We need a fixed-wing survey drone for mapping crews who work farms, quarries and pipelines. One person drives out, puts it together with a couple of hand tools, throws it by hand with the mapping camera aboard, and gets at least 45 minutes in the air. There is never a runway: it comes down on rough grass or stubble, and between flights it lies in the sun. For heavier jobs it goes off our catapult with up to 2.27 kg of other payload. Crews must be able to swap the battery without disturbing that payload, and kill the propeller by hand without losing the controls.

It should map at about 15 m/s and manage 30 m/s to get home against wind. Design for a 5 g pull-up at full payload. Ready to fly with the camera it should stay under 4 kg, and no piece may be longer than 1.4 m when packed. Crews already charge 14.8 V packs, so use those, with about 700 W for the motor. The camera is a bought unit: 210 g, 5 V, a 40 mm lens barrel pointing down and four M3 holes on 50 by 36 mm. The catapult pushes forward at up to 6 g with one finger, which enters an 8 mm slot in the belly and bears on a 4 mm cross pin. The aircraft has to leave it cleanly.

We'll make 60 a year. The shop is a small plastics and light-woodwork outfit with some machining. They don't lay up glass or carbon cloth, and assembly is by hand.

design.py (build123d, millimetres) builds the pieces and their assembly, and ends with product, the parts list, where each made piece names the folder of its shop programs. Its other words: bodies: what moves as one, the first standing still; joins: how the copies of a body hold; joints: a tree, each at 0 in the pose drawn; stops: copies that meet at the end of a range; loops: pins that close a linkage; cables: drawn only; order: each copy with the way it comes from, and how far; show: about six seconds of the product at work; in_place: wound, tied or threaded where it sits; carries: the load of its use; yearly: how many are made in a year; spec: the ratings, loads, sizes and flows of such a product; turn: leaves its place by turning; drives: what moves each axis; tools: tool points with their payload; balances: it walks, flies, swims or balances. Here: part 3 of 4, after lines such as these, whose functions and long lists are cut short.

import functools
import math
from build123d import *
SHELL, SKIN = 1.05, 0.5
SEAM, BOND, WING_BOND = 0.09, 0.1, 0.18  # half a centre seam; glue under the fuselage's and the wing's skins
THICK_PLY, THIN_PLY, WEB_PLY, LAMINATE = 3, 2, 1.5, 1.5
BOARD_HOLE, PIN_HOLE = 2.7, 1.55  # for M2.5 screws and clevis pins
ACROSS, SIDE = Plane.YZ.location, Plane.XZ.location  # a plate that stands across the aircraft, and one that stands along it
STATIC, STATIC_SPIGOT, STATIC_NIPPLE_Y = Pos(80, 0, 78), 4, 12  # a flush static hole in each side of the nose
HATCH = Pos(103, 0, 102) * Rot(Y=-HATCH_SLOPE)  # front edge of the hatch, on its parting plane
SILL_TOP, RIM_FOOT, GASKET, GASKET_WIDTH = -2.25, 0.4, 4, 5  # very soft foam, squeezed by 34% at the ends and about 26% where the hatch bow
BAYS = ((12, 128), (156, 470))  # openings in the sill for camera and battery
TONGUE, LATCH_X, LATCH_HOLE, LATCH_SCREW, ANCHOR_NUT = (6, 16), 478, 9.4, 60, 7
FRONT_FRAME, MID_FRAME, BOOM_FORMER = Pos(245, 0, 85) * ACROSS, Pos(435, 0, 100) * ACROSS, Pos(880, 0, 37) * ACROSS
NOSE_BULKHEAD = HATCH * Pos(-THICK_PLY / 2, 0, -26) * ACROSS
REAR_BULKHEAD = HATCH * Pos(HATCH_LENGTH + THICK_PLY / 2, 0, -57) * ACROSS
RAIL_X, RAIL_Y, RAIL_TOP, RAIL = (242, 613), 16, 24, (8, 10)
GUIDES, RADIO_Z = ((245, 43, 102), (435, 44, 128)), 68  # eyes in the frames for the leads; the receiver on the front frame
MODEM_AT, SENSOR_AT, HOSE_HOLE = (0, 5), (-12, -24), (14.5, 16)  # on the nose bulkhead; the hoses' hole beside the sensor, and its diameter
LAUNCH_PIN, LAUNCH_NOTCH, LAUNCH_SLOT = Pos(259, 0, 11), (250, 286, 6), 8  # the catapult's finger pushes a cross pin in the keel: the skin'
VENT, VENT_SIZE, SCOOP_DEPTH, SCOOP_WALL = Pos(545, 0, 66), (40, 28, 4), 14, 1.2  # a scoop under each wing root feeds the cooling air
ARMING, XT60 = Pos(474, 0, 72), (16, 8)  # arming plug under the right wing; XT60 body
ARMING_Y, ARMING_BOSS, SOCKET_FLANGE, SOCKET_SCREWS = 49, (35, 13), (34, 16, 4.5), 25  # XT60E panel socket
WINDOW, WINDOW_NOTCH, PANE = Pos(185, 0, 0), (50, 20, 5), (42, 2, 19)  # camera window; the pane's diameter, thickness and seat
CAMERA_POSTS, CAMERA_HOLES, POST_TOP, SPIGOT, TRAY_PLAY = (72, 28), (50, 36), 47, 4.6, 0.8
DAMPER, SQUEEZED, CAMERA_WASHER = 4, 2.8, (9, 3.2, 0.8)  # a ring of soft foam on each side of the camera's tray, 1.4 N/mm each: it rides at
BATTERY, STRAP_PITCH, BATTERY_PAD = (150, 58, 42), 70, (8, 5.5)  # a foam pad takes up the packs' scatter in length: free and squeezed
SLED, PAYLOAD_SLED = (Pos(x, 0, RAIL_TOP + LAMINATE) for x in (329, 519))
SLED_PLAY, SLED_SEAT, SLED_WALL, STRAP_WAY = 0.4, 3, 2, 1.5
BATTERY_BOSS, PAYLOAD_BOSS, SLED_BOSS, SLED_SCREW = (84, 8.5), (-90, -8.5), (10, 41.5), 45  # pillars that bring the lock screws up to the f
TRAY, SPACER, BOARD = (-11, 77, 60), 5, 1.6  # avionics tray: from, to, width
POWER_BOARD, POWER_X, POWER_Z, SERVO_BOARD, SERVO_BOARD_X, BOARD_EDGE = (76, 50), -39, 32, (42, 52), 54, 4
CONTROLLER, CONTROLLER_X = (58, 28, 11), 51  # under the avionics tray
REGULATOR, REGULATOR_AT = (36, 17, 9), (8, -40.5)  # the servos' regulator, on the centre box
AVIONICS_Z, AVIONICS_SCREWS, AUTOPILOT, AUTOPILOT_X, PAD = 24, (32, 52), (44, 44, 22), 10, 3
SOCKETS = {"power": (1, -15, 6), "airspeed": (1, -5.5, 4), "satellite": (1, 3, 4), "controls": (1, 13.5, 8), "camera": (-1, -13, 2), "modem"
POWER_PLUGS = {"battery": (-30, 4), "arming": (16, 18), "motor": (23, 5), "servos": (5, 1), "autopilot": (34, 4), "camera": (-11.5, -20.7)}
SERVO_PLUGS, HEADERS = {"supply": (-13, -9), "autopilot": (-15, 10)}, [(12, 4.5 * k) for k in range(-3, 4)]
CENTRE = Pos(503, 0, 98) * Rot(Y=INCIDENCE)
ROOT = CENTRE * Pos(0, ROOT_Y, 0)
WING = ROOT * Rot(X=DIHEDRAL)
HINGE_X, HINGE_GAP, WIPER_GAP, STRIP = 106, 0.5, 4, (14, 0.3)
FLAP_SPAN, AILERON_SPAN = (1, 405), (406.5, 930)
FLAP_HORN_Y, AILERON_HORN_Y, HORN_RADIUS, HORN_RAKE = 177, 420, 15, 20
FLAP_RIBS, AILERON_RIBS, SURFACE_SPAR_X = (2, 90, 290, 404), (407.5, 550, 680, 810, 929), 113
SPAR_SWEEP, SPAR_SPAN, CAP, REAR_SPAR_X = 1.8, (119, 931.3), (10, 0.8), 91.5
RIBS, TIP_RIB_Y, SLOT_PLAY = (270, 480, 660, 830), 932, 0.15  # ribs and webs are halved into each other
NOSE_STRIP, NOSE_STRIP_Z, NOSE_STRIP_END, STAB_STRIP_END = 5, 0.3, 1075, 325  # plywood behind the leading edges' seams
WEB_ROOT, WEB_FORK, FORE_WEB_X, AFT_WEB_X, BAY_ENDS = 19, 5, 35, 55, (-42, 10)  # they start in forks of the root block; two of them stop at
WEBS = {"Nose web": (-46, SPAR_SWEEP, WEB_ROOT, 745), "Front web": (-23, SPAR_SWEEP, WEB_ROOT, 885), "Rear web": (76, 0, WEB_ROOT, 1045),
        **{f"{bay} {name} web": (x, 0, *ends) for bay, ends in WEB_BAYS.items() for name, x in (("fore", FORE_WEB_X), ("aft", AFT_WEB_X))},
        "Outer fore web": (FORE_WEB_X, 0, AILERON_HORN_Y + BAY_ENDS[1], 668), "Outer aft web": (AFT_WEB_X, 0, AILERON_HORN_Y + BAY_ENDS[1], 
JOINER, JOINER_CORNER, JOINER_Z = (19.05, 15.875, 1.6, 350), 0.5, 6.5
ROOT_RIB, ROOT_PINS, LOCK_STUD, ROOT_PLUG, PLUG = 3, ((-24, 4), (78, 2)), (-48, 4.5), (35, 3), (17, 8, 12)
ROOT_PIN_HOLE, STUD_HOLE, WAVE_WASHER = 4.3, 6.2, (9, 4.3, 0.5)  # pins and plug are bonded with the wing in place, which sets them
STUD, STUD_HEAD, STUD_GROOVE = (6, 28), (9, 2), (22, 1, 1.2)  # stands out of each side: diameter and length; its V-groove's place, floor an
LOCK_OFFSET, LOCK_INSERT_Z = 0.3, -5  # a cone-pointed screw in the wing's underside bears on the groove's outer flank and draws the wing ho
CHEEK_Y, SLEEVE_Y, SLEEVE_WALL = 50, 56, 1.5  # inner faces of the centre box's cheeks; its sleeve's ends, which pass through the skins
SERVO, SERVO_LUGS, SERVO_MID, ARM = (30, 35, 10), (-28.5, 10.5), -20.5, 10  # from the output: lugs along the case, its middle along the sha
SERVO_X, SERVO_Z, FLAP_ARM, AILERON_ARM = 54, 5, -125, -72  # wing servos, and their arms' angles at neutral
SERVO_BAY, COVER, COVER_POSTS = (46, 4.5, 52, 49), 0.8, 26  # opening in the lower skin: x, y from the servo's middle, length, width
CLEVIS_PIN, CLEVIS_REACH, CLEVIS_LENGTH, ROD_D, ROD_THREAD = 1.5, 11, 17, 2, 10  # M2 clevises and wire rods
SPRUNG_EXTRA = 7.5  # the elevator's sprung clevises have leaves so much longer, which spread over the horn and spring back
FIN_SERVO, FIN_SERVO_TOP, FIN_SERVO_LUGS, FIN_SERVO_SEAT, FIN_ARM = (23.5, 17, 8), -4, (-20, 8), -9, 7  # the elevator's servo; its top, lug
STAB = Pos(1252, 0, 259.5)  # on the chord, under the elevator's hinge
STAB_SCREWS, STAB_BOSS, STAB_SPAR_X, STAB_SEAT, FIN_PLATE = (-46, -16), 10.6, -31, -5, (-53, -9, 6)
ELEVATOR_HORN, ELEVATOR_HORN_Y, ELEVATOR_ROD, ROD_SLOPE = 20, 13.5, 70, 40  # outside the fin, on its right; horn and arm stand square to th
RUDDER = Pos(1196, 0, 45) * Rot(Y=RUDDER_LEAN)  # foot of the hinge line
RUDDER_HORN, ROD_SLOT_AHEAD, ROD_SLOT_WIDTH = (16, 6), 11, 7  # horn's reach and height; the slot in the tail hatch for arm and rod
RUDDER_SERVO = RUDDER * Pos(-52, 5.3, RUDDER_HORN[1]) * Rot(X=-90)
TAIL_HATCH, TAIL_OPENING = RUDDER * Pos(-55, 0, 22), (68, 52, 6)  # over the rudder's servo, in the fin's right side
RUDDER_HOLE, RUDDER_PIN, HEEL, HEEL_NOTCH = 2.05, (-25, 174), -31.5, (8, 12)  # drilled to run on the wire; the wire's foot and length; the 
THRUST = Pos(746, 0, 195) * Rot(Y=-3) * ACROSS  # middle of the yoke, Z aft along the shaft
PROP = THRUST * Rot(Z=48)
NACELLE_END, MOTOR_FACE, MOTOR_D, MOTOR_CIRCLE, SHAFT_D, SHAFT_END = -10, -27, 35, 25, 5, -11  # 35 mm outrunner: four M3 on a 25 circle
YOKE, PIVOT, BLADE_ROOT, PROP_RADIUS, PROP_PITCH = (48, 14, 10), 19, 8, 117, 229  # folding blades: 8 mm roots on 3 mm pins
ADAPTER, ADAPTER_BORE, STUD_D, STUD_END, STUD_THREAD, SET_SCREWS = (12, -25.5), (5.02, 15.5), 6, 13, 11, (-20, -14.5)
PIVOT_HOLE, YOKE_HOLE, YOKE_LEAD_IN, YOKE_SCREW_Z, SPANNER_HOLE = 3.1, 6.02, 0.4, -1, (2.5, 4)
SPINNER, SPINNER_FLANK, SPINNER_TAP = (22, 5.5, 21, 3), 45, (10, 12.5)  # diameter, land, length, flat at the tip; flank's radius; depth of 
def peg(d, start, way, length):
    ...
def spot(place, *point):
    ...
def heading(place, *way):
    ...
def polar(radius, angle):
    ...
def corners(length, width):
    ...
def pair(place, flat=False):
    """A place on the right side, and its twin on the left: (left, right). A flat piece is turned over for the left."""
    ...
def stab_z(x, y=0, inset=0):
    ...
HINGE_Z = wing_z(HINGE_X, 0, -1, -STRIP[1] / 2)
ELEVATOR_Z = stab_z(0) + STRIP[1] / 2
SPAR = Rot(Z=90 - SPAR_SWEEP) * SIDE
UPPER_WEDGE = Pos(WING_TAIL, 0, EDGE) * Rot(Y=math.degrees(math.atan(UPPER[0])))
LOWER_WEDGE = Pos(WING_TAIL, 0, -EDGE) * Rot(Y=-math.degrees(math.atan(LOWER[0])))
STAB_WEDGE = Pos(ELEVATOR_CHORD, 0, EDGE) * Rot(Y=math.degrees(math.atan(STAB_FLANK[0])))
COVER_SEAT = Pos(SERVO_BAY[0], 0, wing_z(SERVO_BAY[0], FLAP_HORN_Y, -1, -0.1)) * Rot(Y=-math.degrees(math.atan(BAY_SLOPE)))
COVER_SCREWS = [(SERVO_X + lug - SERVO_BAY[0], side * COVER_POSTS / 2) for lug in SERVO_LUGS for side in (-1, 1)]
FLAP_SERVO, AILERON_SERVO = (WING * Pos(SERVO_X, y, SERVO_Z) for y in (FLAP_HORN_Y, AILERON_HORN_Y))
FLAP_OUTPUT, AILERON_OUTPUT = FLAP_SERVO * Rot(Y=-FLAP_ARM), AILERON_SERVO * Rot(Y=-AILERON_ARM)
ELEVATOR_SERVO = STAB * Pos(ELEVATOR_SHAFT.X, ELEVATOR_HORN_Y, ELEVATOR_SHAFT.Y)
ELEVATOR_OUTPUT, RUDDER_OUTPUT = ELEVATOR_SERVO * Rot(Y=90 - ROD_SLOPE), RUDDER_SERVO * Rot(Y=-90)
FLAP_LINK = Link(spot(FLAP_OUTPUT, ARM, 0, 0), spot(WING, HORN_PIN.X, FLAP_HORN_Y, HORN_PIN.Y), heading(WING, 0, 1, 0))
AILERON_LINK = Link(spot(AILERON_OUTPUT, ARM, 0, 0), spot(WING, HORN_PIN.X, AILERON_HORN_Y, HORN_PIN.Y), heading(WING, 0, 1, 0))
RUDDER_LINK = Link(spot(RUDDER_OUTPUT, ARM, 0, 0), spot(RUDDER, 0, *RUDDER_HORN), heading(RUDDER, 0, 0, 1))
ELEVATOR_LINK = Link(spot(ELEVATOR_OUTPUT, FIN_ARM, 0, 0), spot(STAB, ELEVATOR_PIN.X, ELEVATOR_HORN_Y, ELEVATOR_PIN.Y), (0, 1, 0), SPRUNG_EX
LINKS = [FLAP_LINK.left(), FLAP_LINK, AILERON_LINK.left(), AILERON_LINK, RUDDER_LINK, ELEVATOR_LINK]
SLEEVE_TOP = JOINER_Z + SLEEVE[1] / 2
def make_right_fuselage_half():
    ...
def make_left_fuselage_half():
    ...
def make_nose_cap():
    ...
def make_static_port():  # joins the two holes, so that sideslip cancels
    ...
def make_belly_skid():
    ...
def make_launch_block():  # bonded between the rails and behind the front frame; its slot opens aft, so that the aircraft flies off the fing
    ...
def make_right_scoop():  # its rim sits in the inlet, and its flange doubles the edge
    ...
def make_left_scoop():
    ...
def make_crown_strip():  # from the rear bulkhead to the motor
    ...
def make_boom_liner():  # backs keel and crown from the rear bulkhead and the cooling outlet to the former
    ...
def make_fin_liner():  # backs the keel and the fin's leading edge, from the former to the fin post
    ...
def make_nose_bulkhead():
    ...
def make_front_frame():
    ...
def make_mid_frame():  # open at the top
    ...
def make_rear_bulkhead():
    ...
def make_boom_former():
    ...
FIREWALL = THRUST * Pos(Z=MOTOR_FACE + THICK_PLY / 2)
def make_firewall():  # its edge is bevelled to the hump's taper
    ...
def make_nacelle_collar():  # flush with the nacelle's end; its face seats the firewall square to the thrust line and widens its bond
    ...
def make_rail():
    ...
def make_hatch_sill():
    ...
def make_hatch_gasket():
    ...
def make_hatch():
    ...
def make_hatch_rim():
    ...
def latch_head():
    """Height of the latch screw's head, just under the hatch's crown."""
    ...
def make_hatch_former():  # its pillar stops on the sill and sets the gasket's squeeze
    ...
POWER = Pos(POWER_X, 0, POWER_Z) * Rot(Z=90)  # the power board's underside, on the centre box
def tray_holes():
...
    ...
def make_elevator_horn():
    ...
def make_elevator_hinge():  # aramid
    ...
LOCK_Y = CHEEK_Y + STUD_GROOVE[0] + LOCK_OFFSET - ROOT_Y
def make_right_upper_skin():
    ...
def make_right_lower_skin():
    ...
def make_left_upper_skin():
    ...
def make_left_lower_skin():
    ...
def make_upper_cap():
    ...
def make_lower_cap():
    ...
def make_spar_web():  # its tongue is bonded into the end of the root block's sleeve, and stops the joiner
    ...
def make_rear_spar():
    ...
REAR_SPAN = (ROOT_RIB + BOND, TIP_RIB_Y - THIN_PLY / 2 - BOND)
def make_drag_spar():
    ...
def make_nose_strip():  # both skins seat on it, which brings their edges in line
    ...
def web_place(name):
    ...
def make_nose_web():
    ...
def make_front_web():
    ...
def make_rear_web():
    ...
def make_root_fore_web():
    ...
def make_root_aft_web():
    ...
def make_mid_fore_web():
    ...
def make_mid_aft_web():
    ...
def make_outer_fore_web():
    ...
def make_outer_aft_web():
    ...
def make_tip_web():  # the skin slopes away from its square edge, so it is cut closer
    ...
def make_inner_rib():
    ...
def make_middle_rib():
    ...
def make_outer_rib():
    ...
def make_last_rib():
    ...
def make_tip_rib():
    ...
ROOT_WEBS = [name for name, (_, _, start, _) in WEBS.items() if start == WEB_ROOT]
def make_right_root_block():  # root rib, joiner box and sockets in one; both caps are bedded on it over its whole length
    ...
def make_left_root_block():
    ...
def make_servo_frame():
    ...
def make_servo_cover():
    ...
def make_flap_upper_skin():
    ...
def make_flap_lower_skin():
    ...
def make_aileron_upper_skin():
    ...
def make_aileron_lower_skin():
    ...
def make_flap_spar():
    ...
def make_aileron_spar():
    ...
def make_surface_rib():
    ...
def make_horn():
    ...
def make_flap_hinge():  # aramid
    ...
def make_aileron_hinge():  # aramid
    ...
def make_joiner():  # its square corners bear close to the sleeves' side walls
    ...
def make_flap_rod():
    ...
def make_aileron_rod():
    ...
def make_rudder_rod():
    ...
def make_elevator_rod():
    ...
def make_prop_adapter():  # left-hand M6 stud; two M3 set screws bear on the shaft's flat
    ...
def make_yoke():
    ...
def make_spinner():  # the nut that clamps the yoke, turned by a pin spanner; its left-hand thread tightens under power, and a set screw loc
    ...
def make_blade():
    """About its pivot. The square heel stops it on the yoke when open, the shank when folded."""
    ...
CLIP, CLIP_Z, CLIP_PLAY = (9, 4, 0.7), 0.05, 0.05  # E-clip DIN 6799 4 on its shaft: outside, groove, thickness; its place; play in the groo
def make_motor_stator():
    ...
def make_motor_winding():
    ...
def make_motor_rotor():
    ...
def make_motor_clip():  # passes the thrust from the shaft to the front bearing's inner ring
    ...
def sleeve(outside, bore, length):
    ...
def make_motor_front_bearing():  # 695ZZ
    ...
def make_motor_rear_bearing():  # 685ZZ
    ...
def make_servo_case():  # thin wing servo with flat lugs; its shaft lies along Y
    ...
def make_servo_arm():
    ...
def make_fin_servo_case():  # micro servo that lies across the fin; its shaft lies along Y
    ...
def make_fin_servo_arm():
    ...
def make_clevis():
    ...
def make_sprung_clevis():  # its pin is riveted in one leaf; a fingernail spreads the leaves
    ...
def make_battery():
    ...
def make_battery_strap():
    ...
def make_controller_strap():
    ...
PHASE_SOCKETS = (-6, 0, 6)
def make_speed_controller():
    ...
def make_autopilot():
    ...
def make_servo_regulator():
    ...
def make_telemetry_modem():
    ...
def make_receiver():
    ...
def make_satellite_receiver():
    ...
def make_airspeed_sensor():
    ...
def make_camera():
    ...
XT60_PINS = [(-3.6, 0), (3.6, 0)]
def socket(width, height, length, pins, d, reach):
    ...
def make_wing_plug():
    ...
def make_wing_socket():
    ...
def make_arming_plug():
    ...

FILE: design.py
def make_arming_socket():
    length, height, thick = SOCKET_FLANGE
    with BuildPart() as body:
        with BuildSketch(Plane.XZ):
            RectangleRounded(length, height, 3)
            Rectangle(*XT60, mode=Mode.SUBTRACT)
            with GridLocations(SOCKET_SCREWS, 0, 2, 1):
                Circle(1.25, mode=Mode.SUBTRACT)
        extrude(amount=thick)
        add(socket(*XT60, 14, XT60_PINS, 3.5, 7))
    return body.part


# ================================================================ standard parts
def screw(d, length, head_d, head, point=0):
    with BuildPart() as part:
        with BuildSketch(Plane.XZ):
            Polygon((0, -length), (d / 2 - (0.4 * d if point else 0.3), -length), (d / 2, (point or 0.3) - length), (d / 2, 0),
                    (head_d / 2, 0), (head_d / 2, 0.6 * head), (0.36 * head_d, head), (0, head), align=None)
        revolve(axis=Axis.Z)
        with Locations((0, 0, head)):
            Box(0.5 * head_d, 0.2 * d, head, mode=Mode.SUBTRACT)
            Box(0.2 * d, 0.5 * head_d, head, mode=Mode.SUBTRACT)
    return part.part


def keyed(shank, across_flats, top, depth):
    """A screw with its hexagon socket."""
    with BuildPart() as part:
        add(shank)
        with BuildSketch(Plane.XY.offset(top)):
            RegularPolygon(across_flats / 2, 6, major_radius=False)
        extrude(amount=-depth, mode=Mode.SUBTRACT)
    return part.part


def cap_screw(length):  # M3
    return keyed([peg(3, (0, 0, 0), (0, 0, -1), length), peg(5.5, (0, 0, 0), (0, 0, 1), 3)], 2.5, 3, 1.6)


def set_screw():  # M3 x 4
    return keyed(peg(3, (0, 0, 0), (0, 0, -1), 4), 1.5, 0, 1.6)


def cone_screw():  # M4 x 6
    return keyed([peg(4, (0, 0, 0), (0, 0, -1), 4.5), Solid.make_cone(2, 0.5, 1.5, Plane((0, 0, -4.5), z_dir=(0, 0, -1)))], 2, 0, 2)


def countersunk_screw(length):  # M4
    return keyed([peg(4, (0, 0, 0), (0, 0, -1), length), Solid.make_cone(4.48, 2, 2.48, Plane((0, 0, 0), z_dir=(0, 0, -1)))], 2.5, 0, 1.7)


def thumb_screw(length):  # M4
    with BuildPart() as part:
        add([peg(4, (0, 0, 0), (0, 0, -1), length), peg(8, (0, 0, 0), (0, 0, 1), 6), peg(16, (0, 0, 6), (0, 0, 1), 3.5)])
    return part.part


def nut(d, across_flats, height):
    with BuildPart() as part:
        with BuildSketch():
            RegularPolygon(across_flats / 2, 6, major_radius=False)
            Circle(d / 2, mode=Mode.SUBTRACT)
        extrude(amount=height)
    return part.part


def flanged(bore, *stages):
    """A round nut of (diameter, length) stages."""
    with BuildPart() as part:
        z = 0
        for d, length in stages:
            add(peg(d, (0, 0, z), (0, 0, 1), length))
            z += length
        Hole(bore / 2)
    return part.part


def insert():  # M4 x 6
    with BuildPart() as part:
        Cylinder(2.5, 6, align=(Align.CENTER, Align.CENTER, Align.MAX))
        Hole(2)
    return part.part


def dowel(d, length):
    with BuildPart() as pin:
        Cylinder(d / 2, length, align=(Align.CENTER, Align.CENTER, Align.MIN))
        chamfer(pin.edges().filter_by(GeomType.CIRCLE), d / 10)
    return pin.part


# ================================================================ places of the copies
FLIP, OUTWARD = Rot(X=180), Rot(X=-90)
CAMERA_TRAY = WINDOW * Pos(Z=POST_TOP + SQUEEZED)
AVIONICS_TRAY = CENTRE * Pos(Z=AVIONICS_Z)
AVIONICS_SEAT, CAMERA_SEAT = (tray * Pos(Z=LAMINATE) for tray in (AVIONICS_TRAY, CAMERA_TRAY))
BATTERY_SEAT, SLED_LOCKS = SLED * Pos(Z=SLED_SEAT), [SLED * Pos(*BATTERY_BOSS, SLED_BOSS[1]), PAYLOAD_SLED * Pos(*PAYLOAD_BOSS, SLED_BOSS[1])]
POWER_SEAT, CONTROLLER_SEAT = CENTRE * POWER, AVIONICS_TRAY * Pos(X=CONTROLLER_X) * FLIP
REGULATOR_SEAT = CENTRE * Pos(*REGULATOR_AT, SLEEVE_TOP)
RECEIVER = Pos(FRONT_FRAME.position.X, 0, RADIO_Z) * Rot(Y=-90) * Pos(Z=THICK_PLY / 2)
MODEM, SENSOR = (NOSE_BULKHEAD * Pos(*at, THICK_PLY / 2) * Rot(Z=90) for at in (MODEM_AT, SENSOR_AT))
BOARD_POSTS = [AVIONICS_SEAT * Pos(hole) for hole in board_holes(SERVO_BOARD, SERVO_BOARD_X)]
MOTOR, ROTOR = THRUST * Pos(Z=MOTOR_FACE), PROP * Pos(Z=MOTOR_FACE)
BLADES = [PROP * Rot(Z=angle) * Pos(X=PIVOT) for angle in (0, 180)]
SET_SCREW_PLACES = [*(PROP * Pos(ADAPTER[0] / 2, 0, z) * Rot(Y=90) for z in SET_SCREWS), PROP * Pos(0, YOKE[1] / 2, YOKE_SCREW_Z) * OUTWARD]
SERVO_BAYS = [WING * Pos(Y=y + SERVO_MID) for y in (FLAP_HORN_Y, AILERON_HORN_Y)]
SERVOS = [*pair(FLAP_SERVO, True), *pair(AILERON_SERVO, True), RUDDER_SERVO]
OUTPUTS = [*pair(FLAP_OUTPUT, True), *pair(AILERON_OUTPUT, True), RUDDER_OUTPUT, ELEVATOR_OUTPUT]
SERVO_SCREWS = [*(servo * Pos(lug, SERVO_MID, 0) * turn * Pos(Z=1) for servo, turn in zip(SERVOS, (Rot(), FLIP, Rot(), FLIP, Rot())) for lug in SERVO_LUGS),
                *(ELEVATOR_SERVO * Pos(lug, FIN_SERVO_SEAT + 1.5, 0) * OUTWARD for lug in FIN_SERVO_LUGS)]
COVER_FIXINGS = [pair(bay * COVER_SEAT * Pos(x, y, -COVER) * FLIP)[side] for bay in SERVO_BAYS for side in (0, 1) for x, y in COVER_SCREWS]
CAMERA_WASHERS = [CAMERA_SEAT * Pos(x, y, SQUEEZED) for x, y in corners(*CAMERA_POSTS)]
TRAY_FIXINGS = [*(AVIONICS_SEAT * Pos(hole) for hole in tray_holes()), *(POWER_SEAT * Pos(x, y, BOARD) for x, y in board_holes(POWER_BOARD)),
                *(washer * Pos(Z=CAMERA_WASHER[2]) for washer in CAMERA_WASHERS)]
ARMING_FACE = ARMING * Pos(Y=ARMING_Y)
LOCK = ROOT * Pos(LOCK_STUD[0], LOCK_Y, 0)
LOCK_SCREW_Z = LOCK_STUD[1] - STUD[0] / 2 + STUD_GROOVE[2] - LOCK_OFFSET - 6  # its point lies on the groove's flank


def standing(y):
    """Both places of a plate that stands along the chord."""
    return pair(WING * Pos(Y=y) * SIDE, True)


def web_places(name):
    return pair(WING * web_place(name), True)


def hinge_places(span):
    return pair(WING * Pos(HINGE_X, sum(span) / 2, HINGE_Z - 0.02) * Rot(*LOWER_WEDGE.orientation))


def copies(places, piece):
    return [place * piece for place in places]


if __name__ == "__main__":
    upper_skins, lower_skins = pair(WING * UPPER_WEDGE * Pos(Z=-SKIN / 2), True), pair(WING * LOWER_WEDGE * Pos(Z=SKIN / 2), True)
    on_tray = Pos(Z=LAMINATE / 2)
    assembly = Compound(children=[
        Pos(Y=SEAM) * make_right_fuselage_half(),  # Right fuselage half-1
        Pos(Y=-SEAM) * make_left_fuselage_half(),  # Left fuselage half-1
        Location() * make_nose_cap(),  # Nose cap-1
        STATIC * make_static_port(),  # Static port-1
        Location() * make_belly_skid(),  # Belly skid-1
        Location() * make_launch_block(),  # Launch block-1
        LAUNCH_PIN * OUTWARD * Pos(Z=-10) * dowel(4, 20),  # Launch pin-1
        VENT * make_left_scoop(),  # Left scoop-1
        VENT * make_right_scoop(),  # Right scoop-1
        Location() * make_crown_strip(),  # Crown strip-1
        Location() * make_boom_liner(),  # Boom liner-1
        Location() * make_fin_liner(),  # Fin liner-1
        NOSE_BULKHEAD * make_nose_bulkhead(),  # Nose bulkhead-1
        FRONT_FRAME * make_front_frame(),  # Front frame-1
        MID_FRAME * make_mid_frame(),  # Mid frame-1
        REAR_BULKHEAD * make_rear_bulkhead(),  # Rear bulkhead-1
        BOOM_FORMER * make_boom_former(),  # Boom former-1
        FIREWALL * make_firewall(),  # Firewall-1
        THRUST * make_nacelle_collar(),  # Nacelle collar-1
        *copies(pair(Pos(RAIL_X[0], RAIL_Y, RAIL_TOP)), make_rail()),  # Rail
        HATCH * Pos(Z=SILL_TOP - THIN_PLY / 2) * make_hatch_sill(),  # Hatch sill-1

        HATCH * Pos(Z=SILL_TOP + GASKET / 2) * make_hatch_gasket(),  # Hatch gasket-1
        HATCH * make_hatch(),  # Hatch-1
        HATCH * Pos(Z=RIM_FOOT + THIN_PLY / 2) * make_hatch_rim(),  # Hatch rim-1
        HATCH * make_hatch_former(),  # Hatch former-1
        HATCH * Pos(LATCH_X, 0, latch_head()) * countersunk_screw(LATCH_SCREW),  # Latch screw-1
        HATCH * Pos(LATCH_X, 0, SILL_TOP - THIN_PLY) * FLIP * flanged(4, (13, 1), (6, ANCHOR_NUT - 1)),  # Anchor nut-1
        CENTRE * make_centre_box(),  # Centre box-1
        pair(WING)[0] * make_left_root_fairing(),  # Left root fairing-1
        WING * make_right_root_fairing(),  # Right root fairing-1
        *copies(pair(CENTRE * Pos(ROOT_PLUG[0], SOCKET_FACE, ROOT_PLUG[1]), True), make_wing_socket()),  # Wing socket
        *copies(pair(CENTRE * Pos(LOCK_STUD[0], CHEEK_Y, LOCK_STUD[1]) * OUTWARD), make_lock_stud()),  # Lock stud
        ARMING * make_arming_bezel(),  # Arming bezel-1
        ARMING_FACE * make_arming_socket(),  # Arming socket-1
        ARMING_FACE * make_arming_plug(),  # Arming plug-1
        *copies([ARMING_FACE * Pos(side * SOCKET_SCREWS / 2, 2, 0) * OUTWARD for side in (-1, 1)], screw(2.5, 6, 5, 2.1)),  # Socket screw
        WINDOW * make_window_frame(),  # Window frame-1
        WINDOW * Pos(Z=PANE[2] + PANE[1] / 2) * make_window_pane(),  # Window pane-1
        *copies([CAMERA_TRAY * Pos(x, y, z) for z in (-SQUEEZED / 2, LAMINATE + SQUEEZED / 2) for x, y in corners(*CAMERA_POSTS)], make_camera_damper()),  # Camera damper
        *copies(CAMERA_WASHERS, sleeve(*CAMERA_WASHER)),  # Camera washer
        CAMERA_TRAY * on_tray * make_camera_tray(),  # Camera tray-1
        CAMERA_SEAT * make_camera(),  # Camera-1
        *copies([CAMERA_TRAY * Pos(hole) * FLIP for hole in corners(*CAMERA_HOLES)], cap_screw(6)),  # Camera screw
        Pos(Z=RAIL_TOP) * on_tray * make_floor(),  # Floor-1
        SLED * make_battery_sled(),  # Battery sled-1
        PAYLOAD_SLED * make_payload_sled(),  # Payload sled-1
        *copies(SLED_LOCKS, insert()),  # Sled insert
        *copies(SLED_LOCKS, sleeve(*WAVE_WASHER)),  # Wave washer
        *copies([lock * Pos(Z=WAVE_WASHER[2]) for lock in SLED_LOCKS], thumb_screw(SLED_SCREW)),  # Sled screw
        BATTERY_SEAT * Pos(BATTERY_PAD[0] / 2 - BATTERY_PAD[1] - BATTERY[0] / 2, 0, 9) * ACROSS * make_battery_pad(),  # Battery pad-1
        BATTERY_SEAT * make_battery(),  # Battery-1
        *copies([BATTERY_SEAT * Pos(X=side * STRAP_PITCH / 2) for side in (-1, 1)], make_battery_strap()),  # Battery strap
        POWER_SEAT * make_power_board(),  # Power board-1
        REGULATOR_SEAT * make_servo_regulator(),  # Servo regulator-1
        CONTROLLER_SEAT * make_speed_controller(),  # Speed controller-1
        CONTROLLER_SEAT * make_controller_strap(),  # Controller strap-1
        AVIONICS_TRAY * on_tray * make_avionics_tray(),  # Avionics tray-1
        AVIONICS_SEAT * Pos(SERVO_BOARD_X, 0, SPACER) * make_servo_board(),  # Servo board-1
        AVIONICS_SEAT * Pos(AUTOPILOT_X, 0, PAD / 2) * make_autopilot_pad(),  # Autopilot pad-1
        AVIONICS_SEAT * Pos(AUTOPILOT_X, 0, PAD) * make_autopilot(),  # Autopilot-1
        MODEM * make_telemetry_modem(),  # Telemetry modem-1
        RECEIVER * make_receiver(),  # Receiver-1
        HATCH * Pos((BAYS[0][1] + BAYS[1][0]) / 2, 0, SILL_TOP) * make_satellite_receiver(),  # Satellite receiver-1
        SENSOR * make_airspeed_sensor(),  # Airspeed sensor-1
        *copies(BOARD_POSTS, sleeve(5, BOARD_HOLE, SPACER)),  # Board spacer
        *copies([post * Pos(Z=SPACER + BOARD) for post in BOARD_POSTS], screw(2.5, 12, 5, 2.1)),  # Board screw
        *copies([post * Pos(Z=-LAMINATE) * FLIP for post in BOARD_POSTS], nut(2.5, 5, 2.75)),  # Board nut
        *copies(TRAY_FIXINGS, screw(2.2, 9.5, 4.2, 1.8, 1.8)),  # Tray screw
        MOTOR * make_motor_stator(),  # Motor stator-1
        MOTOR * make_motor_winding(),  # Motor winding-1
        MOTOR * Pos(Z=-4) * make_motor_front_bearing(),  # Motor front bearing-1
        MOTOR * Pos(Z=-40) * make_motor_rear_bearing(),  # Motor rear bearing-1
        ROTOR * make_motor_rotor(),  # Motor rotor-1
        ROTOR * Pos(Z=CLIP_Z) * make_motor_clip(),  # Motor clip-1
        *copies([MOTOR * Pos(*polar(MOTOR_CIRCLE / 2, angle), THICK_PLY) for angle in range(0, 360, 90)], cap_screw(8)),  # Motor screw
        PROP * make_prop_adapter(),  # Prop adapter-1
        *copies(SET_SCREW_PLACES, set_screw()),  # Set screw
        PROP * make_yoke(),  # Yoke-1
        PROP * Pos(Z=YOKE[2] / 2) * make_spinner(),  # Spinner-1
        PROP * Pos(0, STUD_D / 2 + 4, (YOKE[2] + SPINNER[1]) / 2) * OUTWARD * set_screw(),  # Spinner screw-1
        *copies(BLADES, make_blade()),  # Blade
        *copies([blade * OUTWARD * Pos(Z=YOKE[1] / 2) for blade in BLADES], cap_screw(20)),  # Blade screw
        *copies([blade * Rot(X=90) * Pos(Z=YOKE[1] / 2) for blade in BLADES], nut(3, 5.5, 4)),  # Blade nut
        TAIL_HATCH * make_tail_hatch_frame(),  # Tail hatch frame-1
        TAIL_HATCH * make_tail_hatch(),  # Tail hatch-1
        RUDDER * make_fin_post(),  # Fin post-1
        RUDDER * make_rudder(),  # Rudder-1
        RUDDER * Pos(Z=RUDDER_HORN[1]) * make_rudder_horn(),  # Rudder horn-1
        RUDDER * Pos(Z=RUDDER_PIN[0]) * make_rudder_pin(),  # Rudder pin-1
        RUDDER * Pos(Z=HEEL) * FLIP * screw(2.9, 6.5, 5.5, 2.4, 2.3),  # Heel screw-1
        STAB * Pos(Z=STAB_SEAT) * make_fin_plate(),  # Fin plate-1
        *copies([STAB, STAB * FLIP], make_stabiliser_skin()),  # Stabiliser skin
        STAB * Pos(X=STAB_SPAR_X) * ACROSS * make_stabiliser_spar(),  # Stabiliser spar-1
        *copies([STAB * turn * Pos(X=STAB_SPAR_X) * ACROSS for turn in (Rot(), FLIP)], make_stabiliser_cap()),  # Stabiliser cap
        STAB * Pos(X=-HINGE_GAP - 1.5) * make_stabiliser_rear_spar(),  # Stabiliser rear spar-1
        STAB * make_stabiliser_nose_strip(),  # Stabiliser nose strip-1
        STAB * make_stabiliser_block(),  # Stabiliser block-1
        *copies([STAB * Pos(x, 0, stab_z(x) - 0.2) for x in STAB_SCREWS], countersunk_screw(16)),  # Stabiliser screw
        STAB * make_elevator(),  # Elevator-1
        STAB * Pos(Y=ELEVATOR_HORN_Y) * SIDE * make_elevator_horn(),  # Elevator horn-1
        STAB * Pos(Z=ELEVATOR_Z + 0.02) * Rot(*STAB_WEDGE.orientation) * make_elevator_hinge(),  # Elevator hinge-1
        CENTRE * Pos(Z=JOINER_Z) * make_joiner(),  # Joiner-1
        pair(WING)[0] * make_left_upper_skin(),  # Left upper skin-1
        pair(WING)[0] * make_left_lower_skin(),  # Left lower skin-1
        pair(WING)[0] * make_left_root_block(),  # Left root block-1
        WING * make_right_upper_skin(),  # Right upper skin-1
        WING * make_right_lower_skin(),  # Right lower skin-1
        WING * make_right_root_block(),  # Right root block-1
        *copies(pair(WING * SPAR, True), make_upper_cap()),  # Upper cap
        *copies(pair(WING * SPAR, True), make_lower_cap()),  # Lower cap
        *copies(pair(WING * SPAR, True), make_spar_web()),  # Spar web
        *copies(pair(WING * Pos(X=REAR_SPAR_X) * ACROSS, True), make_rear_spar()),  # Rear spar
        *copies([pair(WING)[0] * Pos(Y=-REAR_SPAN[1]), WING * Pos(Y=REAR_SPAN[0])], make_drag_spar()),  # Drag spar
        *copies(pair(WING * Pos(Z=NOSE_STRIP_Z), True), make_nose_strip()),  # Nose strip
        *copies(standing(RIBS[0]), make_inner_rib()),  # Inner rib
        *copies(standing(RIBS[1]), make_middle_rib()),  # Middle rib
        *copies(standing(RIBS[2]), make_outer_rib()),  # Outer rib
        *copies(standing(RIBS[3]), make_last_rib()),  # Last rib
        *copies(standing(TIP_RIB_Y), make_tip_rib()),  # Tip rib
        *copies(web_places("Nose web"), make_nose_web()),  # Nose web
        *copies(web_places("Front web"), make_front_web()),  # Front web
        *copies(web_places("Rear web"), make_rear_web()),  # Rear web
        *copies(web_places("Root fore web"), make_root_fore_web()),  # Root fore web
        *copies(web_places("Root aft web"), make_root_aft_web()),  # Root aft web
        *copies(web_places("Mid fore web"), make_mid_fore_web()),  # Mid fore web
        *copies(web_places("Mid aft web"), make_mid_aft_web()),  # Mid aft web
        *copies(web_places("Outer fore web"), make_outer_fore_web()),  # Outer fore web
        *copies(web_places("Outer aft web"), make_outer_aft_web()),  # Outer aft web
        *copies(web_places("Tip web"), make_tip_web()),  # Tip web
        *copies([place for x, z in ROOT_PINS for place in pair(ROOT * Pos(x, -10, z) * OUTWARD)], dowel(4, 25)),  # Root pin
        *copies(pair(LOCK * Pos(Z=LOCK_INSERT_Z) * FLIP), insert()),  # Lock insert
        *copies(pair(LOCK * Pos(Z=LOCK_SCREW_Z) * FLIP), cone_screw()),  # Lock screw
        *copies(pair(ROOT * Pos(ROOT_PLUG[0], 0.2, ROOT_PLUG[1]), True), make_wing_plug()),  # Wing plug
        *copies([place for bay in SERVO_BAYS for place in pair(bay)], make_servo_frame()),  # Servo frame
        *copies([place for bay in SERVO_BAYS for place in pair(bay * COVER_SEAT * Pos(Z=-COVER / 2), True)], make_servo_cover()),  # Servo cover
        *copies(upper_skins, make_flap_upper_skin()),  # Flap upper skin
        *copies(lower_skins, make_flap_lower_skin()),  # Flap lower skin
        *copies(upper_skins, make_aileron_upper_skin()),  # Aileron upper skin
        *copies(lower_skins, make_aileron_lower_skin()),  # Aileron lower skin
        *copies([pair(WING)[0] * Pos(Y=-FLAP_SPAN[1]), WING * Pos(Y=FLAP_SPAN[0])], make_flap_spar()),  # Flap spar
        *copies([pair(WING)[0] * Pos(Y=-AILERON_SPAN[1]), WING * Pos(Y=AILERON_SPAN[0])], make_aileron_spar()),  # Aileron spar
        *copies([place for y in FLAP_RIBS + AILERON_RIBS for place in standing(y)], make_surface_rib()),  # Surface rib
        *copies(standing(FLAP_HORN_Y) + standing(AILERON_HORN_Y), make_horn()),  # Horn
        *copies(hinge_places(FLAP_SPAN), make_flap_hinge()),  # Flap hinge
        *copies(hinge_places(AILERON_SPAN), make_aileron_hinge()),  # Aileron hinge
        *copies(SERVOS, make_servo_case()),  # Servo case
        *copies(OUTPUTS[:5], make_servo_arm()),  # Servo arm
        ELEVATOR_SERVO * make_fin_servo_case(),  # Fin servo case-1
        ELEVATOR_OUTPUT * make_fin_servo_arm(),  # Fin servo arm-1
        *copies(SERVO_SCREWS + COVER_FIXINGS + [TAIL_HATCH * seat for seat in tail_hatch_seats()], screw(2.2, 6.5, 4.2, 1.8, 1.8)),  # Servo screw
        *copies([link.rod for link in LINKS[:2]], make_flap_rod()),  # Flap rod
        *copies([link.rod for link in LINKS[2:4]], make_aileron_rod()),  # Aileron rod
        RUDDER_LINK.rod * make_rudder_rod(),  # Rudder rod-1
        ELEVATOR_LINK.rod * make_elevator_rod(),  # Elevator rod-1
        *copies([place for link in LINKS[:5] for place in link.clevises], make_clevis()),  # Clevis
        *copies(ELEVATOR_LINK.clevises, make_sprung_clevis()),  # Sprung clevis
        *copies([place for link in LINKS for place in link.nuts], nut(ROD_D, 4, 1.6)),  # Clevis nut
        *copies([place * Pos(Z=-2.5) for link in LINKS[:5] for place in link.clevises], dowel(CLEVIS_PIN, 5)),  # Clevis pin
    ])


# ================================================================ the product
WHITE, BLACK = "white plastic", "black plastic"
SIDES = ("Left", "Right")
WINGS = pair(WING)
HALVES = ["Left fuselage half-1", "Right fuselage half-1"]
RIB_NAMES = ("Inner rib", "Middle rib", "Outer rib", "Last rib", "Tip rib")
SURFACES = ["left flap", "right flap", "left aileron", "right aileron"]
AXES = [*SURFACES, "rudder", "elevator"]
RODS = ["Flap rod-1", "Flap rod-2", "Aileron rod-1", "Aileron rod-2", "Rudder rod-1", "Elevator rod-1"]
ROD_BODIES, ARM_BODIES = ([f"{name} {part}" for name in AXES] for part in ("rod", "servo"))
SERVO_PARTS = [*([f"Servo case-{k}", f"Servo arm-{k}"] for k in range(1, 6)), ["Fin servo case-1", "Fin servo arm-1"]]
CLEVISES = [*([f"Clevis-{k}", f"Clevis-{k + 1}"] for k in range(1, 10, 2)), ["Sprung clevis-1", "Sprung clevis-2"]]
MOTOR_PARTS = ["Motor stator-1", "Motor winding-1", "Motor front bearing-1", "Motor rear bearing-1", "Motor rotor-1", "Motor clip-1"]


def xyz(point):
    return [round(v, 4) for v in Vector(point)]


def numbered(name, first, last=None, step=1):
    return [f"{name}-{k}" for k in range(first, (last or first) + 1, step)]


def made(material, finish, *names, **words):
    return {name: {"folder": name.lower().replace(" ", "_"), "material": material, "finish": finish, **words} for name in names}


def bought(name, finish, material, grams, **words):
    return {"bought": name, "finish": finish, "material": material, "grams": grams, **words}


def thread(male, d, pitch, start, end):
    return {"male": male, "d": d, "pitch": pitch, "from": xyz(start), "to": xyz(end)}


def rod_threads(link):
    """M2 at both ends."""
    return [thread(True, ROD_D, 0.4, (start, 0, 0), (start + ROD_THREAD, 0, 0)) for start in (0, link.length - ROD_THREAD)]


def glued(copy, *others):
    return [[copy, other, "glue"] for other in others]


def hinge(name, on, moves, at, axis, **words):
    return {"name": name, "type": "hinge", "on": on, "moves": moves, "at": xyz(at), "axis": xyz(axis), **words}


def put(copies, way=None, travel=None):
    step = {"put": [copies] if isinstance(copies, str) else list(copies)}
    return {**step, "from": xyz(Vector(way).normalized()), "travel": travel} if way else step


def put_by(copies, *moves):
    """Moves are given from the piece's place outward."""
    return {**put(copies), "path": [xyz(move) for move in moves]}


def group(name, *steps):
    return {"group": name, "steps": list(steps)}


def surface_parts(n):
    """Lower skin, spar, ribs, horn and upper skin of a flap or aileron."""
    kind, side = ("Flap", "Aileron")[n // 2], n % 2 + 1
    first, count = (2 * len(FLAP_RIBS), len(AILERON_RIBS)) if n > 1 else (0, len(FLAP_RIBS))
    ribs = numbered("Surface rib", first + side, first + 2 * count, 2)
    return [f"{kind} lower skin-{side}", f"{kind} spar-{side}", *ribs, f"Horn-{n + 1}", f"{kind} upper skin-{side}"]


def surface_hinge(n):
    return f"{('Flap', 'Aileron')[n // 2]} hinge-{n % 2 + 1}"


def surface_joins(n):
    lower, spar, *plates, upper = surface_parts(n)
    return [*glued(lower, spar, upper, *plates), *glued(upper, spar, *plates), *glued(surface_hinge(n), lower, f"{SIDES[n % 2]} lower skin-1")]


def wing_joins(side):
    upper, lower, root, fairing = (f"{SIDES[side]} {name}-1" for name in ("upper skin", "lower skin", "root block", "root fairing"))
    k = side + 1
    ribs, plates = ([f"{name}-{k}" for name in names] for names in (RIB_NAMES, (*RIB_NAMES, *WEBS, "Rear spar", "Nose strip")))
    crossings = [[f"{name}-{k}", copy, "glue"] for name, (_, _, y0, y1) in WEBS.items() for copy, y in zip(ribs, (*RIBS, TIP_RIB_Y)) if y0 < y < y1]
    return [*glued(upper, lower, root, f"Upper cap-{k}", *plates, *numbered("Servo frame", k, 4, 2)), *glued(lower, root, f"Lower cap-{k}", f"Drag spar-{k}", *plates),
            *glued(f"Spar web-{k}", root, f"Upper cap-{k}", f"Lower cap-{k}", *ribs), *glued(f"Rear spar-{k}", f"Drag spar-{k}", *ribs), *crossings,
            *glued(root, f"Upper cap-{k}", f"Lower cap-{k}", *(f"{name}-{k}" for name in ROOT_WEBS), *numbered("Root pin", k, 4, 2), f"Wing plug-{k}"),
            [f"Lock insert-{k}", root, "press"], *glued(HALVES[side], fairing, f"{SIDES[side]} scoop-1"), *glued("Centre box-1", f"Lock stud-{k}")]


def rod_group(n):
    return group(ROD_BODIES[n], put(RODS[n]), *(put(copy, LINKS[n].way * way, 12) for end, way in ((0, -1), (1, 1)) for copy in (f"Clevis nut-{2 * n + end + 1}", CLEVISES[n][end])))


def surface_steps(n):
    wing, link, name = WINGS[n % 2], LINKS[n], SURFACES[n]
    up, outboard = heading(wing, 0, 0, 1), heading(wing, 0, 2 * (n % 2) - 1, 0)
    lower, spar, *plates, upper = surface_parts(n)
    return [put(SERVO_PARTS[n], -up, 30), put(numbered("Servo screw", 2 * n + 1, 2 * n + 2), -up, 25),
            rod_group(n), put(f"@{name} rod", link.way, 90),
            put_by(f"Clevis pin-{2 * n + 1}", outboard * 5.5, up * -20),
            group(name, put(lower), put(spar, up, 20), put(plates, up, 25), put(upper, heading(wing * UPPER_WEDGE, 1, 0, 0), 60)),
            put(f"@{name}", heading(wing, 1, 0, 0), 60), put(f"Clevis pin-{2 * n + 2}", outboard, 10), put(surface_hinge(n), -up, 10),
            put(f"Servo cover-{n + 1}", -up, 10), put(numbered("Servo screw", 13 + 4 * n, 16 + 4 * n), heading(wing * COVER_SEAT, 0, 0, -1), 15)]


def wing_steps(side):
    """Each skin lies in its forming tool until the glue has set."""
    k, name = side + 1, SIDES[side]
    down, inboard = heading(WINGS[side], 0, 0, -1), (0, 1 - 2 * side, 0)
    return group(f"{name.lower()} wing", put(f"{name} upper skin-1"), put([f"Upper cap-{k}", f"Nose strip-{k}"], down, 40),
                 put([*(f"{rib_name}-{k}" for rib_name in RIB_NAMES), *numbered("Servo frame", k, 4, 2)], down, 40),
                 group(f"{name.lower()} spar", put(f"{name} root block-1"), put(f"Lock insert-{k}", -CENTRE_UP, 15), put(f"Spar web-{k}", heading(CENTRE, 0, 2 * side - 1, 0), 10)),
                 put(f"@{name.lower()} spar", down, 40), put([f"{web_name}-{k}" for web_name in (*WEBS, "Rear spar")], down, 40),
                 put([f"Lower cap-{k}", f"Drag spar-{k}"], down, 30), put(f"{name} lower skin-1", down, 40),
                 put([*numbered("Root pin", k, 4, 2), f"Wing plug-{k}"], inboard, 40), *surface_steps(side), *surface_steps(side + 2))


def cable(d, finishes, *corner_points):
    """Cores that run side by side in straight runs, round corners of 3.2 diameters at the innermost."""
    points, spread = [Vector(point) for point in corner_points][::-1], d * (len(finishes) - 1) / 2
    ways = [(b - a).normalized() for a, b in zip(points, points[1:])]
    across = min((AFT, LEFT), key=lambda way: round(abs(way.dot(ways[0])), 1))
    across = (across - ways[0] * across.dot(ways[0])).normalized()
    stations = [(points[0], ways[0], across)]
    for corner, before, after in zip(points[1:], ways, ways[1:]):
        angle = before.get_angle(after)
        lead, turned = (3.2 * d + spread) * math.tan(math.radians(angle) / 2), across.rotate(Axis((0, 0, 0), before.cross(after)), angle)
        stations += [(corner - before * lead, before, across), (corner + after * lead, after, turned)]
        across = turned
    stations.append((points[-1], ways[-1], across))
    return [{"d": d, "finish": finish, "through": [["airframe", xyz(point + side * (k * d - spread)), xyz(-way)] for point, way, side in stations[::-1]]}
            for k, finish in enumerate(finishes)]


def on_power(name, z, dx=0, dy=0):
    """Over the power board, from its top."""
    x, y = POWER_PLUGS[name]
    return spot(POWER_SEAT, x + dx, y + dy, BOARD + z)


def battery_lead(side):
    """From the pack's rear end, far from the compass."""
    y, rear, high = -22 - 2.5 * side, BATTERY[0] / 2, 41 - 2.5 * side
    over = on_power("battery", high, dy=3.6 * side)
    return cable(HEAVY, [SUPPLY[side < 0]], *(spot(BATTERY_SEAT, x, y, z) for x, z in ((rear, 30), (rear + 16, 30), (rear + 16, over.Z - BATTERY_SEAT.position.Z))),
                 over, on_power("battery", 10, dy=3.6 * side))


def motor_supply():
    """Two XT60 leads pass the power board's right edge: the arming socket's, and the speed controller's over the joiner. They lean inboard, clear of the hatch's rim."""
    leads, end, gap, high = [], CONTROLLER_X - CONTROLLER[0] / 2, 40.5, POWER_Z + BOARD
    top, foot = gap - LEAD_LEAN, gap + LEAD_LEAN / 2
    for (pin, _), finish, down, turn, y, z in zip(XT60_PINS, SUPPLY, (-20, -15), (6, 10), (5, -5), (18.2, 21.9)):
        socket_end = spot(ARMING_FACE, pin, -9, XT60[1] / 2)
        leads += [cable(POWER_LEAD, SUPPLY[:1], on_power("arming", 10, dx=-pin), on_power("arming", 36, dx=-pin),
                        *(Vector(socket_end.X, out, on_power("arming", up).Z) for out, up in ((top, 36), (gap, 0))), socket_end),
                  cable(POWER_LEAD, [finish], on_power("motor", 10, dy=-pin), on_power("motor", 28, dy=-pin),
                        *(spot(CENTRE, *point) for point in ((down, top, high + 28), (down, foot, z), (turn, gap, z), (turn, y, z), (end, y, z))))]
    return leads


def servo_supply():
    """From the power board to the regulator, and on to the servo board. They lean inboard, clear of the hatch's rim."""
    y = -3
    front, out = spot(REGULATOR_SEAT, -REGULATOR[0] / 2, y, 4.5), spot(REGULATOR_SEAT, 13, 2.5, REGULATOR[2])
    return [cable(SERVO_FEED, SUPPLY, on_power("servos", 10), on_power("servos", 26), spot(REGULATOR_SEAT, -32, y + LEAD_LEAN, 43), spot(REGULATOR_SEAT, -32, y, 4.5), front),
            cable(SERVO_FEED, SUPPLY, out, out + heading(CENTRE, 0, LEAD_LEAN, 37), on_servo_board(SERVO_PLUGS["supply"], 29.5), on_servo_board(SERVO_PLUGS["supply"], 10))]


def loom(side, lane, guides=GUIDES):
    """Through the frames' eyes, along the wall under the sill."""
    return [(x + dx, side * y, z + 1.5 * lane) for x, y, z in guides for dx in (-14, 8)]


def on_servo_board(place, z):
    return spot(AVIONICS_SEAT, SERVO_BOARD_X + place[0], place[1], SPACER + BOARD + z)


def to_header(k, z=17):
    return on_servo_board(HEADERS[k], z), on_servo_board(HEADERS[k], 8.5)


def to_autopilot(name, out=22, lane=0):
    side, x, _ = SOCKETS[name]
    return [spot(AVIONICS_SEAT, AUTOPILOT_X + x, side * (AUTOPILOT[1] / 2 + y), PAD + 4.5 + z) for y, z in ((out, 1.5 * lane), (-2, 0))]


def cores(name):
    """As many as the socket has ways."""
    return [f"{colour} rubber" for colour in ("red", "black", "white", "yellow", "blue", "green", "orange", "grey")[:SOCKETS[name][2]]]


def along_boom(side, k):
    """From the fin's foot to a header of the servo board."""
    return (1030, 3 * side, 45), (720, 3 * side, 40), (640, 18 * side, 40), (612, 18 * side, 104), (596, HEADERS[k][1], 145), *to_header(k)


def to_sensor(port):
    """Through the nose bulkhead to the airspeed sensor's total (-1) or static (1) port."""
    y = SENSOR_AT[1] + 3 * port
    return [spot(NOSE_BULKHEAD, x, y, z) for x, z in ((HOSE_HOLE[0], -12), (HOSE_HOLE[0], 6.5), (SENSOR_AT[0] + 9, 6.5))]


def wing_leads(side):
    """Both servos to the root plug, and the socket to the servo board."""
    s, (x, z) = 2 * side - 1, ROOT_PLUG
    flap, aileron = (y + SERVO_MID - SERVO[1] / 2 for y in (FLAP_HORN_Y, AILERON_HORN_Y))
    near, far, lane = FLAP_HORN_Y - 56, FLAP_HORN_Y + 16, (FORE_WEB_X + AFT_WEB_X) / 2  # the aileron's lead dips under the flap's servo
    runs = ([(x - 4, flap, SERVO_Z), (x - 4, near, z), (x - 4, PLUG[2] + 0.2, z)],
            [(lane, aileron, SERVO_Z), (lane, RIBS[0] - 20, z),
             *((x + 4, y, high) for y, high in ((far, z), (far - 14, -2.5), (near + 14, -2.5), (near, z), (PLUG[2] + 0.2, z)))])
    leads = [cable(SIGNAL, SERVO_LEAD, *(spot(WINGS[side], px, s * py, pz) for px, py, pz in run)) for run in runs]
    for dx, k, high in ((-3, 3 + 3 * s, 17), (3, 3 + 2 * s, 21)):
        top = on_servo_board((HEADERS[k][0] - 10 + dx, s * 35), high)
        leads.append(cable(SIGNAL, SERVO_LEAD, spot(CENTRE, x + dx, s * (SOCKET_FACE - PLUG[2]), z), spot(CENTRE, x + dx, s * 37, z), top, *to_header(k, high)))
    return leads


def phase_wire(k):
    """From its socket in the speed controller to the motor's base, 300 long, so that it is plugged with the tray lifted out; the slack lies in the hump.
    The three are sleeved together, and slope away from the turning can."""
    near, far = (polar(radius, 12 * k * 20 / radius - 90) for radius in (MOTOR_D / 2 + 2, MOTOR_D / 2 + 20))
    y = PHASE_SOCKETS[k + 1]
    start, turn = (spot(CONTROLLER_SEAT, CONTROLLER[0] / 2 + x, -y, CONTROLLER[2] / 2) for x in (-6, 42))
    return cable(POWER_LEAD, SUPPLY[1:], start, turn, (turn.X, y, 45), (turn.X + 30, y, 45), (turn.X + 30, y, 140), spot(MOTOR, *far, -48), spot(MOTOR, *near, -3))


HEAVY, POWER_LEAD, SERVO_FEED, SIGNAL = 4.5, 3.5, 2.3, 1.1  # 12, 14, 18 and 26 AWG silicone wire
LEAD_LEAN = 8  # how far the supply leads lean inboard as they rise through the sill
SUPPLY, SERVO_LEAD = ["red silicone", "black silicone"], ["#e0701a rubber", "red rubber", "#4a2c17 rubber"]
UP, AFT, LEFT = Vector(0, 0, 1), Vector(1, 0, 0), Vector(0, -1, 0)
HATCH_UP, SHAFT, CENTRE_UP, RUDDER_UP = (heading(place, 0, 0, 1) for place in (HATCH, THRUST, CENTRE, RUDDER))
OUTRUNNER = "brushless outrunner motor 3548, 900 rpm/V, 14.8 V 700 W"
WING_SERVO = "thin metal-geared digital wing servo 30 x 35 x 10 with plug-in lead, 100 degrees, 6 V, 0.7 N m"
MICRO_SERVO = "metal-geared digital micro servo 23.5 x 17 x 8 with plug-in lead, 100 degrees, 6 V, 0.4 N m"
SERVO_TORQUES, SERVO_SPEED = [(0.3, 0.7)] * 5 + [(0.17, 0.4)], 400  # rated and peak, at the servo's own shaft
LEVERAGE = [(1.25, 1.51)] * 2 + [(1.5, 1.51)] * 2 + [(1.6, 1.7), (2.85, 3.2)]  # of each linkage: the least in its range, and the mean

product = {
    "name": "Fixed-wing survey drone",
    "yearly": 60,

    "pieces": {
        **made("ASA", WHITE, "Right fuselage half", "Left fuselage half", "Hatch", "Belly skid"),
        **made("ASA", WHITE, "Right upper skin", "Right lower skin", "Left upper skin", "Left lower skin", "Stabiliser skin",
               "Flap upper skin", "Flap lower skin", "Aileron upper skin", "Aileron lower skin", "Servo cover"),
        **made("plywood", "plywood", "Nose bulkhead", "Front frame", "Mid frame", "Rear bulkhead", "Boom former", "Hatch sill", "Hatch rim",
               "Spar web", "Rear spar", *RIB_NAMES, *WEBS, "Nose strip", "Stabiliser spar", "Stabiliser nose strip"),
        **made("plywood", "white paint", "Surface rib"),
        **made("spruce", "spruce", "Rail", "Drag spar"),
        **made("spruce", "white paint", "Flap spar", "Aileron spar", "Stabiliser rear spar", "Elevator"),
        **made("phenolic laminate", BLACK, "Firewall", "Camera tray", "Floor", "Avionics tray", "Horn", "Elevator horn", "Rudder horn"),
        **made("PA12", WHITE, "Nose cap", "Left root fairing", "Right root fairing", "Centre box", "Left root block", "Right root block", "Window frame", "Arming bezel",
               "Hatch former", "Servo frame", "Battery sled", "Payload sled", "Tail hatch frame", "Tail hatch", "Fin post", "Rudder", "Static port", "Launch block",
               "Left scoop", "Right scoop", "Nacelle collar", "Crown strip", "Boom liner", "Fin liner"),
        **made("PA12", "white paint", "Stabiliser block"),
        **made("fabric", "white fabric", "Flap hinge", "Aileron hinge", "Elevator hinge"),
        **made("foam", "light grey foam", "Hatch gasket", "Autopilot pad", "Battery pad", "Camera damper"),
        **made("acrylic", "clear", "Window pane"),
        **made("aluminium 6061-T6", "aluminium", "Joiner"),
        **made("aluminium 6061-T6", "aluminium", "Yoke", threads=[thread(False, 3, 0.5, (0, YOKE[1] / 2, YOKE_SCREW_Z), (0, STUD_D / 2, YOKE_SCREW_Z))]),
        **made("aluminium 6061-T6", "aluminium", "Fin plate", threads=[thread(False, 4, 0.7, (x, 0, 0), (x, 0, -FIN_PLATE[2])) for x in STAB_SCREWS]),
        **made("aluminium 6061-T6", "aluminium", "Prop adapter", threads=[thread(True, STUD_D, 1, (0, 0, STUD_END), (0, 0, STUD_END - STUD_THREAD)),
                                                                          *(thread(False, 3, 0.5, (ADAPTER[0] / 2, 0, z), (SHAFT_D / 2, 0, z)) for z in SET_SCREWS)]),
        **made("aluminium 6061-T6", "black paint", "Spinner", threads=[thread(False, STUD_D, 1, (0, 0, 0), (0, 0, SPINNER_TAP[0])),
                                                                       thread(False, 3, 0.5, (0, SPINNER[0] / 2, SPINNER[1] / 2), (0, STUD_D / 2, SPINNER[1] / 2))]),
        **made("stainless steel 304", "stainless steel", "Rudder pin"),
        **made("stainless steel 303", "stainless steel", "Lock stud"),
        **made("stainless steel 304", "stainless steel", "Flap rod", threads=rod_threads(FLAP_LINK)),
        **made("stainless steel 304", "stainless steel", "Aileron rod", threads=rod_threads(AILERON_LINK)),
        **made("stainless steel 304", "stainless steel", "Rudder rod", threads=rod_threads(RUDDER_LINK)),
        **made("stainless steel 304", "stainless steel", "Elevator rod", threads=rod_threads(ELEVATOR_LINK)),
        **made("FR4", "green", "Power board", "Servo board"),
        "Motor stator": bought(OUTRUNNER, "black paint", "aluminium and steel", 62,
                               threads=[thread(False, 3, 0.5, (*polar(MOTOR_CIRCLE / 2, a), 0), (*polar(MOTOR_CIRCLE / 2, a), -8)) for a in range(0, 360, 90)]),
        "Motor winding": bought(OUTRUNNER, "copper", "copper", 35),
        "Motor rotor": bought(OUTRUNNER, "steel", "steel", 58),
        "Motor clip": bought(OUTRUNNER, "steel", "spring steel", 0.2),
        "Motor front bearing": bought(OUTRUNNER, "steel", "steel", 2.4),
        "Motor rear bearing": bought(OUTRUNNER, "steel", "steel", 1.9),
        "Blade": bought("folding pusher propeller blade 9 x 9, carbon-filled nylon, 8 mm root", BLACK, "PA6-GF30", 4),
        "Servo case": bought(WING_SERVO, BLACK, "aluminium and nylon", 25),
        "Servo arm": bought(WING_SERVO, WHITE, "nylon", 2),
        "Fin servo case": bought(MICRO_SERVO, BLACK, "aluminium and nylon", 9),
        "Fin servo arm": bought(MICRO_SERVO, WHITE, "nylon", 1),
        "Sprung clevis": bought("spring-steel clevis clip M2 with a riveted 1.5 pin", "steel", "spring steel", 0.8, flexible=True,
                                threads=[thread(False, ROD_D, 0.4, (CLEVIS_LENGTH + SPRUNG_EXTRA, 0, 0), (8.5 + SPRUNG_EXTRA, 0, 0))]),
        "Clevis": bought("steel clevis M2 for a 1.5 pin", "blackened steel", "steel", 1, threads=[thread(False, ROD_D, 0.4, (CLEVIS_LENGTH, 0, 0), (8.5, 0, 0))]),
        "Battery": bought("lithium-polymer battery 4S 14.8 V 8 Ah 15 C (120 A) with 100 A protection, thermistor and XT60 lead", "#27408b plastic", "lithium polymer", 720),
        "Battery strap": bought("hook-and-loop strap 20 x 250", "black fabric", "fabric", 4),
        "Controller strap": bought("hook-and-loop strap 10 x 120", "black fabric", "fabric", 1),
        "Speed controller": bought("brushless speed controller 60 A, 14.8 V, with brake, XT60 lead and 4 mm motor sockets", "black paint", "aluminium", 55),
        "Servo regulator": bought("switching servo regulator, 14.8 V to 6 V, 10 A lasting and 15 A peak, with XT30 leads", "black paint", "aluminium", 20),
        "Autopilot": bought("autopilot flight controller module with gyros, accelerometers and eight pulse outputs, 5 V 2.5 W", "#e0701a plastic", "ABS", 45),
        "Telemetry modem": bought("telemetry modem 900 MHz with antenna, 5 V 1 W", "aluminium", "aluminium", 15),
        "Receiver": bought("control receiver 2.4 GHz, 5 V 0.3 W", BLACK, "ABS", 6),
        "Satellite receiver": bought("satellite receiver with compass and patch antenna, 5 V 0.3 W", "#c9b79c plastic", "ceramic", 16),
        "Airspeed sensor": bought("differential airspeed sensor with a barometer on its static port, 5 V 0.05 W", BLACK, "ABS", 4),
        "Camera": bought("mapping camera with 20 mm lens, 5 V 4 W", BLACK, "aluminium and glass", 210,
                         threads=[thread(False, 3, 0.5, (x, y, 0), (x, y, 6)) for x, y in corners(*CAMERA_HOLES)]),
        "Wing plug": bought("six-pin wing plug, 10 A", "green plastic", "PA6", 3),
        "Wing socket": bought("six-pin wing socket with a flange for floating mounting, 10 A", "green plastic", "PA6", 3),
        "Arming plug": bought("XT60 arming loop plug, 60 A", WHITE, "PA6", 4),
        "Arming socket": bought("XT60E panel socket with a plug-in XT60 lead, 60 A", "yellow plastic", "PA6", 6,
                                threads=[thread(False, 2.5, 0.45, (x, 0, 0), (x, -SOCKET_FLANGE[2], 0)) for x in (-SOCKET_SCREWS / 2, SOCKET_SCREWS / 2)]),
        "Upper cap": bought("pultruded carbon strip 10 x 0.8", BLACK, "carbon fibre", 11.4),
        "Lower cap": bought("pultruded carbon strip 10 x 0.8", BLACK, "carbon fibre", 11.4),
        "Stabiliser cap": bought("pultruded carbon strip 5 x 0.5", BLACK, "carbon fibre", 1.9),
        "Root pin": bought("carbon rod 4 x 25", BLACK, "carbon fibre", 0.5),
        "Latch screw": bought("nylon countersunk screw M4 x 60", WHITE, "PA6", 1, threads=[thread(True, 4, 0.7, (0, 0, -30), (0, 0, -LATCH_SCREW))]),
        "Anchor nut": bought("self-locking anchor nut M4 for bonding", "stainless steel", "stainless steel", 1.7, threads=[thread(False, 4, 0.7, (0, 0, 0), (0, 0, ANCHOR_NUT))]),
        "Sled screw": bought("knurled thumb screw M4 x 45", "stainless steel", "stainless steel", 11, threads=[thread(True, 4, 0.7, (0, 0, 0), (0, 0, -SLED_SCREW))]),
        "Lock screw": bought("cone-point set screw ISO 4027 M4 x 6 with a nylon patch", "stainless steel", "stainless steel", 0.35, threads=[thread(True, 4, 0.7, (0, 0, 0), (0, 0, -4.5))]),
        "Spinner screw": bought("set screw M3 x 4 with a nylon tip", "stainless steel", "stainless steel", 0.15, threads=[thread(True, 3, 0.5, (0, 0, 0), (0, 0, -4))]),
        "Camera washer": bought("large washer DIN 9021 M3", "stainless steel", "stainless steel", 0.35),
        "Stabiliser screw": {"bought": "ISO10642 M4x16", "finish": "white paint"},
        "Board spacer": bought("nylon spacer 5 x 2.7 x 5", WHITE, "PA6", 0.1),
        **{name: {"bought": size} for name, size in (
            ("Tray screw", "TAPPING 2.2x9.5"), ("Servo screw", "TAPPING 2.2x6.5"), ("Camera screw", "ISO4762 M3x6"), ("Motor screw", "ISO4762 M3x8"),
            ("Blade screw", "ISO4762 M3x20"), ("Blade nut", "ISO10511 M3"), ("Set screw", "ISO4026 M3x4"),
            ("Board screw", "ISO7045 M2.5x12"), ("Board nut", "ISO10511 M2.5"), ("Socket screw", "ISO7045 M2.5x6"),
            ("Lock insert", "INSERT M4x6"), ("Heel screw", "TAPPING 2.9x6.5"), ("Wave washer", "DIN137 M4"), ("Sled insert", "INSERT M4x6"),
            ("Clevis pin", "ISO2338 1.5x5"), ("Clevis nut", "ISO4032 M2"), ("Launch pin", "ISO2338 4x20"))},
    },
    "bodies": {
        "airframe": HALVES,
        **{name: surface_parts(n) for n, name in enumerate(SURFACES)},
        "elevator": ["Elevator-1", "Elevator horn-1"],
        "rudder": ["Rudder-1", "Rudder horn-1"],
        "propeller": ["Motor rotor-1", "Motor clip-1", "Prop adapter-1", "Yoke-1", "Spinner-1", "Spinner screw-1", *numbered("Set screw", 1, 3),
                      *numbered("Blade screw", 1, 2), *numbered("Blade nut", 1, 2)],
        "upper blade": ["Blade-1"],
        "lower blade": ["Blade-2"],
        **{name: [arm] for name, (_, arm) in zip(ARM_BODIES, SERVO_PARTS)},
        **{name: [RODS[n], *CLEVISES[n], *numbered("Clevis nut", 2 * n + 1, 2 * n + 2), *numbered("Clevis pin", 2 * n + 1, min(2 * n + 2, 10))] for n, name in enumerate(ROD_BODIES)},
    },
